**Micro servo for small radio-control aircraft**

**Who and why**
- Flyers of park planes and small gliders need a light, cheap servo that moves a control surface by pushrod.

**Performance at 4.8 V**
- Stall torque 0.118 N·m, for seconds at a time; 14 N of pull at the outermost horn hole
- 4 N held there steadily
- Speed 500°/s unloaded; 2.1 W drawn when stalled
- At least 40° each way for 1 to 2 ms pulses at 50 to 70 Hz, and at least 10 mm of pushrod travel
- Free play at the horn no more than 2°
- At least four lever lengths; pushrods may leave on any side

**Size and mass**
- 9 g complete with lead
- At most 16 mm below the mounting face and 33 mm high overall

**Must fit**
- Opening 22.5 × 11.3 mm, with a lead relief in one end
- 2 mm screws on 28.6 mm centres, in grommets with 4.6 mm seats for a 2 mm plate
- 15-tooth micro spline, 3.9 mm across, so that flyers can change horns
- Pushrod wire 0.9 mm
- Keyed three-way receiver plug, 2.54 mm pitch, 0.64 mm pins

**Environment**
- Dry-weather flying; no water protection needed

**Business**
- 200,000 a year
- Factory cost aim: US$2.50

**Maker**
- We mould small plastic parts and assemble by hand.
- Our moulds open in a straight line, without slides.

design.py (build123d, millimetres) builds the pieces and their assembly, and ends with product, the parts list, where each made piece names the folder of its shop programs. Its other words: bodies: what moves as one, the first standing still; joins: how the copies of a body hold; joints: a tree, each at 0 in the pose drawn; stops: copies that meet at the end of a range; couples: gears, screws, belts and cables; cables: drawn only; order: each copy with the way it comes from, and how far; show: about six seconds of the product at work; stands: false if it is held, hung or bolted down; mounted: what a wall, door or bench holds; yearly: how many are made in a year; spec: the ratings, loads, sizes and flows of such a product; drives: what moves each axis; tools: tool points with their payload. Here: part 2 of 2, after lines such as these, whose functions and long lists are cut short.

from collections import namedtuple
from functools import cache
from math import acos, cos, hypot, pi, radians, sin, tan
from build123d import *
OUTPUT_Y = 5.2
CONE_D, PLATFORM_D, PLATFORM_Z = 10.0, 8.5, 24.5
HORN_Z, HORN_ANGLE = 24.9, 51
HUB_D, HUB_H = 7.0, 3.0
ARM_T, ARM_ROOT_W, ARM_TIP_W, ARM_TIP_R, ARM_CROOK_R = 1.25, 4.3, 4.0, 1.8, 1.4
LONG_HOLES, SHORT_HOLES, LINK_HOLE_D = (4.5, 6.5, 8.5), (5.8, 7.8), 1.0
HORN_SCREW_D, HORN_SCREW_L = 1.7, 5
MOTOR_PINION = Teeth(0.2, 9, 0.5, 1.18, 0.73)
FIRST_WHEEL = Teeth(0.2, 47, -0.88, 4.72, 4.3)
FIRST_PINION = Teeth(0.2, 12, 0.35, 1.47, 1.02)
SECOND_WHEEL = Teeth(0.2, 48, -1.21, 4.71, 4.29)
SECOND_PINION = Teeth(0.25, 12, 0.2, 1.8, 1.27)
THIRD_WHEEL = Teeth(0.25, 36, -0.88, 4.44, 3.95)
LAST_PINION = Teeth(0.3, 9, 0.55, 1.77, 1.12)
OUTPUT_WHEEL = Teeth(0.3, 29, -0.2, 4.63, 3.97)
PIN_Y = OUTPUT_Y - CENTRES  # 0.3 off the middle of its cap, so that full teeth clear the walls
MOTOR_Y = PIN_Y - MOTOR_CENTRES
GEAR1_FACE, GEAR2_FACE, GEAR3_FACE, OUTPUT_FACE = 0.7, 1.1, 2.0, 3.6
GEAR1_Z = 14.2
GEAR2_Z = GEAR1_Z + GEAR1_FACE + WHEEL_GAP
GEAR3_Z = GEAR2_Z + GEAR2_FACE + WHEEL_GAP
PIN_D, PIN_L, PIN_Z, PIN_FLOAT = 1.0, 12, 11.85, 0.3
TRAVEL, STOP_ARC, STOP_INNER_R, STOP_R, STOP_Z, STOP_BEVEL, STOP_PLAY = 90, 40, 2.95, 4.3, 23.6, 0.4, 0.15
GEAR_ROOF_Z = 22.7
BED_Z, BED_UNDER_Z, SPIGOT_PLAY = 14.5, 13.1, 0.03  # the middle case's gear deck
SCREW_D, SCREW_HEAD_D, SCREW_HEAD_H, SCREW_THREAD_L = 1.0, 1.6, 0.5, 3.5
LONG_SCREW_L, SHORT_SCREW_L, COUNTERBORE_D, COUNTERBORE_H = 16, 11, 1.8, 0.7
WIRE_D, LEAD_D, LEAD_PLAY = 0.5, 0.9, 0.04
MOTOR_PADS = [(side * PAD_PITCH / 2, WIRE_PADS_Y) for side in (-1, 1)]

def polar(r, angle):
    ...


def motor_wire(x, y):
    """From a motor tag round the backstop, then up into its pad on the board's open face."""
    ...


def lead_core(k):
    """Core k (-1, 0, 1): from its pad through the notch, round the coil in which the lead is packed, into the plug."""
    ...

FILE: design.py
MOTOR = "brushed DC motor 8 x 6 x 12, knurled shaft 0.8, 4.8 V, 18000 rpm, stall 0.97 mN m at 0.46 A"
POT = "servo potentiometer 8 mm, 5k linear, 220 degrees, hardened stainless D shaft 1.3, long solder pins"
PLUG = "servo plug, Futaba J, 3 crimp sockets at 2.54, 3 A"
CASE_PLASTIC = {"material": "PA6", "finish": "#2a2b2b plastic"}  # nylon fills the thin walls beside the wheels
CASE_SCREWS = [f"{kind} case screw-{k}" for kind in ("Long", "Short") for k in (1, 2)]
PLUG_PARTS = ["Plug housing-1", "Plug contact-1", "Plug contact-2", "Plug contact-3"]
OUTER_HOLE = list(Vector(0, OUTPUT_Y, HORN_Z + HUB_H + ARM_T / 2) + Vector(*polar(LONG_HOLES[-1], radians(HORN_ANGLE))))
FROM_ABOVE, FROM_BELOW = [0, 0, 1], [0, 0, -1]


def screw_entry(head, d, length, pitch, thread_l, finish):
    return {"bought": f"thread-forming screw for plastics {d} x {length}, {head} head, cross recess", "material": "steel", "finish": finish,
            "threads": [{"male": True, "d": d, "pitch": -pitch, "from": [0, 0, thread_l - length], "to": [0, 0, -length]}]}


def spindle(name, y, z):
    return {"name": name, "type": "hinge", "on": "case", "moves": name, "at": [0, y, z], "axis": [0, 0, 1]}


product = {
    "name": "9 g micro RC servo",
    "yearly": 200000,
    "pieces": {
        "Top case": {"folder": "top_case", **CASE_PLASTIC},
        "Middle case": {"folder": "middle_case", **CASE_PLASTIC},
        "Bottom cover": {"folder": "bottom_cover", **CASE_PLASTIC},
        "Label": {"folder": "label", "material": "PET", "finish": "#b9b8bd plastic"},
        "Horn": {"folder": "horn", "material": "PA6", "finish": "white plastic"},
        "Output gear": {"folder": "output_gear", "material": "PBT-GF30", "finish": "#ece6d2 plastic"},
        "Third gear": {"folder": "third_gear", "material": "PA6-GF30", "finish": "#ded6bd plastic"},
        "Second gear": {"folder": "second_gear", "material": "PBT-GF30", "finish": "#ece6d2 plastic"},
        "First gear": {"folder": "first_gear", "material": "PA6", "finish": "white plastic"},
        "Motor pinion": {"folder": "motor_pinion", "material": "brass C360", "finish": "brass"},
        "Control board": {"folder": "control_board", "material": "FR4", "finish": "green plastic"},
        "Gear pin": {"bought": f"hardened and ground shaft {PIN_D:g} h6 x {PIN_L}", "material": "hardened steel", "finish": "steel"},
        "Motor can": {"bought": MOTOR, "material": "steel, nickel plated", "finish": "nickel", "grams": 2.3},
        "Motor end cap": {"bought": MOTOR, "material": "PA6 with brass terminals", "finish": "black plastic", "grams": 0.2},
        "Motor shaft": {"bought": MOTOR, "material": "stainless steel", "finish": "steel", "grams": 0.05},
        "Potentiometer": {"bought": POT, "material": "phenolic with brass bush and terminals", "finish": "#2f7d4a plastic", "grams": 0.6},
        "Potentiometer shaft": {"bought": POT, "material": "stainless steel 420, hardened", "finish": "steel", "grams": 0.12},
        "Horn screw": screw_entry("truss", HORN_SCREW_D, HORN_SCREW_L, 0.5, HORN_SCREW_L, "blackened steel"),
        "Long case screw": screw_entry("pan", SCREW_D, LONG_SCREW_L, 0.3, SCREW_THREAD_L, "blackened steel"),
        "Short case screw": screw_entry("pan", SCREW_D, SHORT_SCREW_L, 0.3, SCREW_THREAD_L, "blackened steel"),
        "Plug housing": {"bought": PLUG, "material": "PA6", "finish": "black plastic", "grams": 0.25},
        "Plug contact": {"bought": PLUG, "material": "phosphor bronze", "finish": "gold", "grams": 0.07},
    },
    "bodies": {
        "case": ["Middle case-1"],
        "output": ["Output gear-1", "Horn-1", "Horn screw-1", "Potentiometer shaft-1"],
        "third gear": ["Third gear-1"],
        "second gear": ["Second gear-1"],
        "first gear": ["First gear-1"],
        "rotor": ["Motor shaft-1", "Motor pinion-1"],
    },
    "joins": [
        ["Gear pin-1", "Middle case-1", "press"],  # a light fit; the pin is trapped between two blind seats
        ["Motor can-1", "Middle case-1", "press"],  # its flats key it, and the cover's backstop stands behind it
        ["Potentiometer-1", "Middle case-1", "snap"],
        ["Motor pinion-1", "Motor shaft-1", "press"],  # on the knurl
        ["Horn-1", "Output gear-1", "press"],  # pushed on the spline by hand
        ["Control board-1", "Potentiometer-1", "solder"],  # on its three pins
        ["Label-1", "Top case-1", "glue"],  # self-adhesive
    ],
    "joints": [
        {**spindle("output", OUTPUT_Y, (GEAR_ROOF_Z + PLATFORM_Z) / 2), "range": [-TRAVEL, TRAVEL]},
        spindle("third gear", PIN_Y, GEAR3_Z + GEAR3_FACE),
        spindle("second gear", OUTPUT_Y, GEAR2_Z + GEAR2_FACE),
        spindle("first gear", PIN_Y, GEAR1_Z + GEAR1_FACE),
        spindle("rotor", MOTOR_Y, BED_UNDER_Z),
    ],
    "stops": [{"joint": "output", "at": at, "between": ["Output gear-1", "Top case-1"]} for at in (-TRAVEL, TRAVEL)],
    "couples": [
        {"follows": "third gear", "drive": "output", "ratio": -OUTPUT_WHEEL.count / LAST_PINION.count, "between": ["Third gear-1", "Output gear-1"]},
        {"follows": "second gear", "drive": "third gear", "ratio": -THIRD_WHEEL.count / SECOND_PINION.count, "between": ["Second gear-1", "Third gear-1"]},
        {"follows": "first gear", "drive": "second gear", "ratio": -SECOND_WHEEL.count / FIRST_PINION.count, "between": ["First gear-1", "Second gear-1"]},
        {"follows": "rotor", "drive": "first gear", "ratio": -FIRST_WHEEL.count / MOTOR_PINION.count, "between": ["Motor pinion-1", "First gear-1"]},
    ],
    # Bridge and lead leave the motor 0.44 A and 0.92 mN m; x 202 x 0.9^4 = 0.122 N m. 18000 rpm / 202 = 535 degrees a second.
    "drives": [{"joint": "output", "by": ["Motor can-1", "Motor shaft-1"], "rated": 0.118, "peak": 0.122, "speed": 500, "brake": False}],
    "tools": [{"on": "Horn-1", "at": OUTER_HOLE, "payload_kg": 1.2}],  # a pushrod's pull in the plane of the horn, not a weight on it
    # Supply: 4.8 V from the receiver through the plug, on the red and black cores (28 AWG) to J1; 8 mA at rest, 0.44 A stalled.
    # Command: 1 to 2 ms pulses at 50 to 70 Hz on the white core, through J1 to the control chip U1.
    # Reference: 2.5 V, 0.5 mA from U1 to the potentiometer, whose wiper returns to U1; its own three pins stand in RV1.
    # Motor: driven both ways by the H-bridge Q1 to Q4 (0.8 A, a gate line each), and left to coast between pulses; two wires (32 AWG) on M1.
    # There is no brake and no stop button: pulling the plug stops the drive.
    "cables": [
        *[{"d": LEAD_D, "finish": f"{colour} plastic", "through": lead_core(k)} for k, colour in ((-1, "white"), (0, "red"), (1, "black"))],
        *[{"d": WIRE_D, "finish": f"{colour} plastic", "through": motor_wire(*pad)} for pad, colour in zip(MOTOR_PADS, ("red", "blue"))],
    ],
    # Teeth and shafts are greased as they go in; that is no step here
    "order": [
        {"put": ["Middle case-1"]},
        {"put": ["Gear pin-1"], "from": FROM_ABOVE, "travel": 5},
        {"group": "motor", "steps": [
            {"put": ["Motor can-1", "Motor end cap-1", "Motor shaft-1"]},
            {"put": ["Motor pinion-1"], "from": FROM_ABOVE, "travel": 4},
        ]},
        {"put": ["@motor"], "from": FROM_BELOW, "travel": 14},
        {"put": ["Potentiometer-1", "Potentiometer shaft-1"], "from": FROM_BELOW, "travel": 20},
        {"put": ["First gear-1"], "from": FROM_ABOVE, "travel": 12},
        {"put": ["Second gear-1"], "from": FROM_ABOVE, "travel": 12},
        {"put": ["Third gear-1"], "from": FROM_ABOVE, "travel": 12},
        {"put": ["Output gear-1"], "from": FROM_ABOVE, "travel": 8},
        {"put": ["Top case-1"], "from": FROM_ABOVE, "travel": 16},
        # Case upside down. The board comes with its lead, and the motor with its two wires; the board drops over the pegs and the
        # potentiometer's pins, and these three pins and the two wires are then soldered on its open face.
        {"put": ["Control board-1"], "from": FROM_BELOW, "travel": 6},
        {"put": ["Bottom cover-1"], "from": FROM_BELOW, "travel": 10},
        {"put": CASE_SCREWS, "from": FROM_BELOW, "travel": 18},
        {"put": ["Label-1"], "from": FROM_ABOVE, "travel": 10},
        {"put": ["Horn-1"], "from": FROM_ABOVE, "travel": 6},
        {"put": ["Horn screw-1"], "from": FROM_ABOVE, "travel": 8},
        {"put": PLUG_PARTS, "from": [-1, 0, 0], "travel": 10},
    ],
    "show": [
        {"move": {"output": -45}, "seconds": 0.8},
        {"move": {"output": 45}, "seconds": 1.0},
        {"move": {"output": -TRAVEL}, "seconds": 1.4},
        {"move": {"output": TRAVEL}, "seconds": 1.8},
        {"move": {"output": 0}, "seconds": 1.0},
    ],
    "stands": False,
    "mounted": ["Top case-1"],
    "spec": {
        "grams": 9, "volts": 4.8, "watts": 2.1,
        "loads": [{"joint": "output", "newton_metres": 0.118},
                  {"on": "Horn-1", "newtons": 14, "at": OUTER_HOLE, "way": [*polar(1, radians(HORN_ANGLE + 90)), 0]}],
    },
}
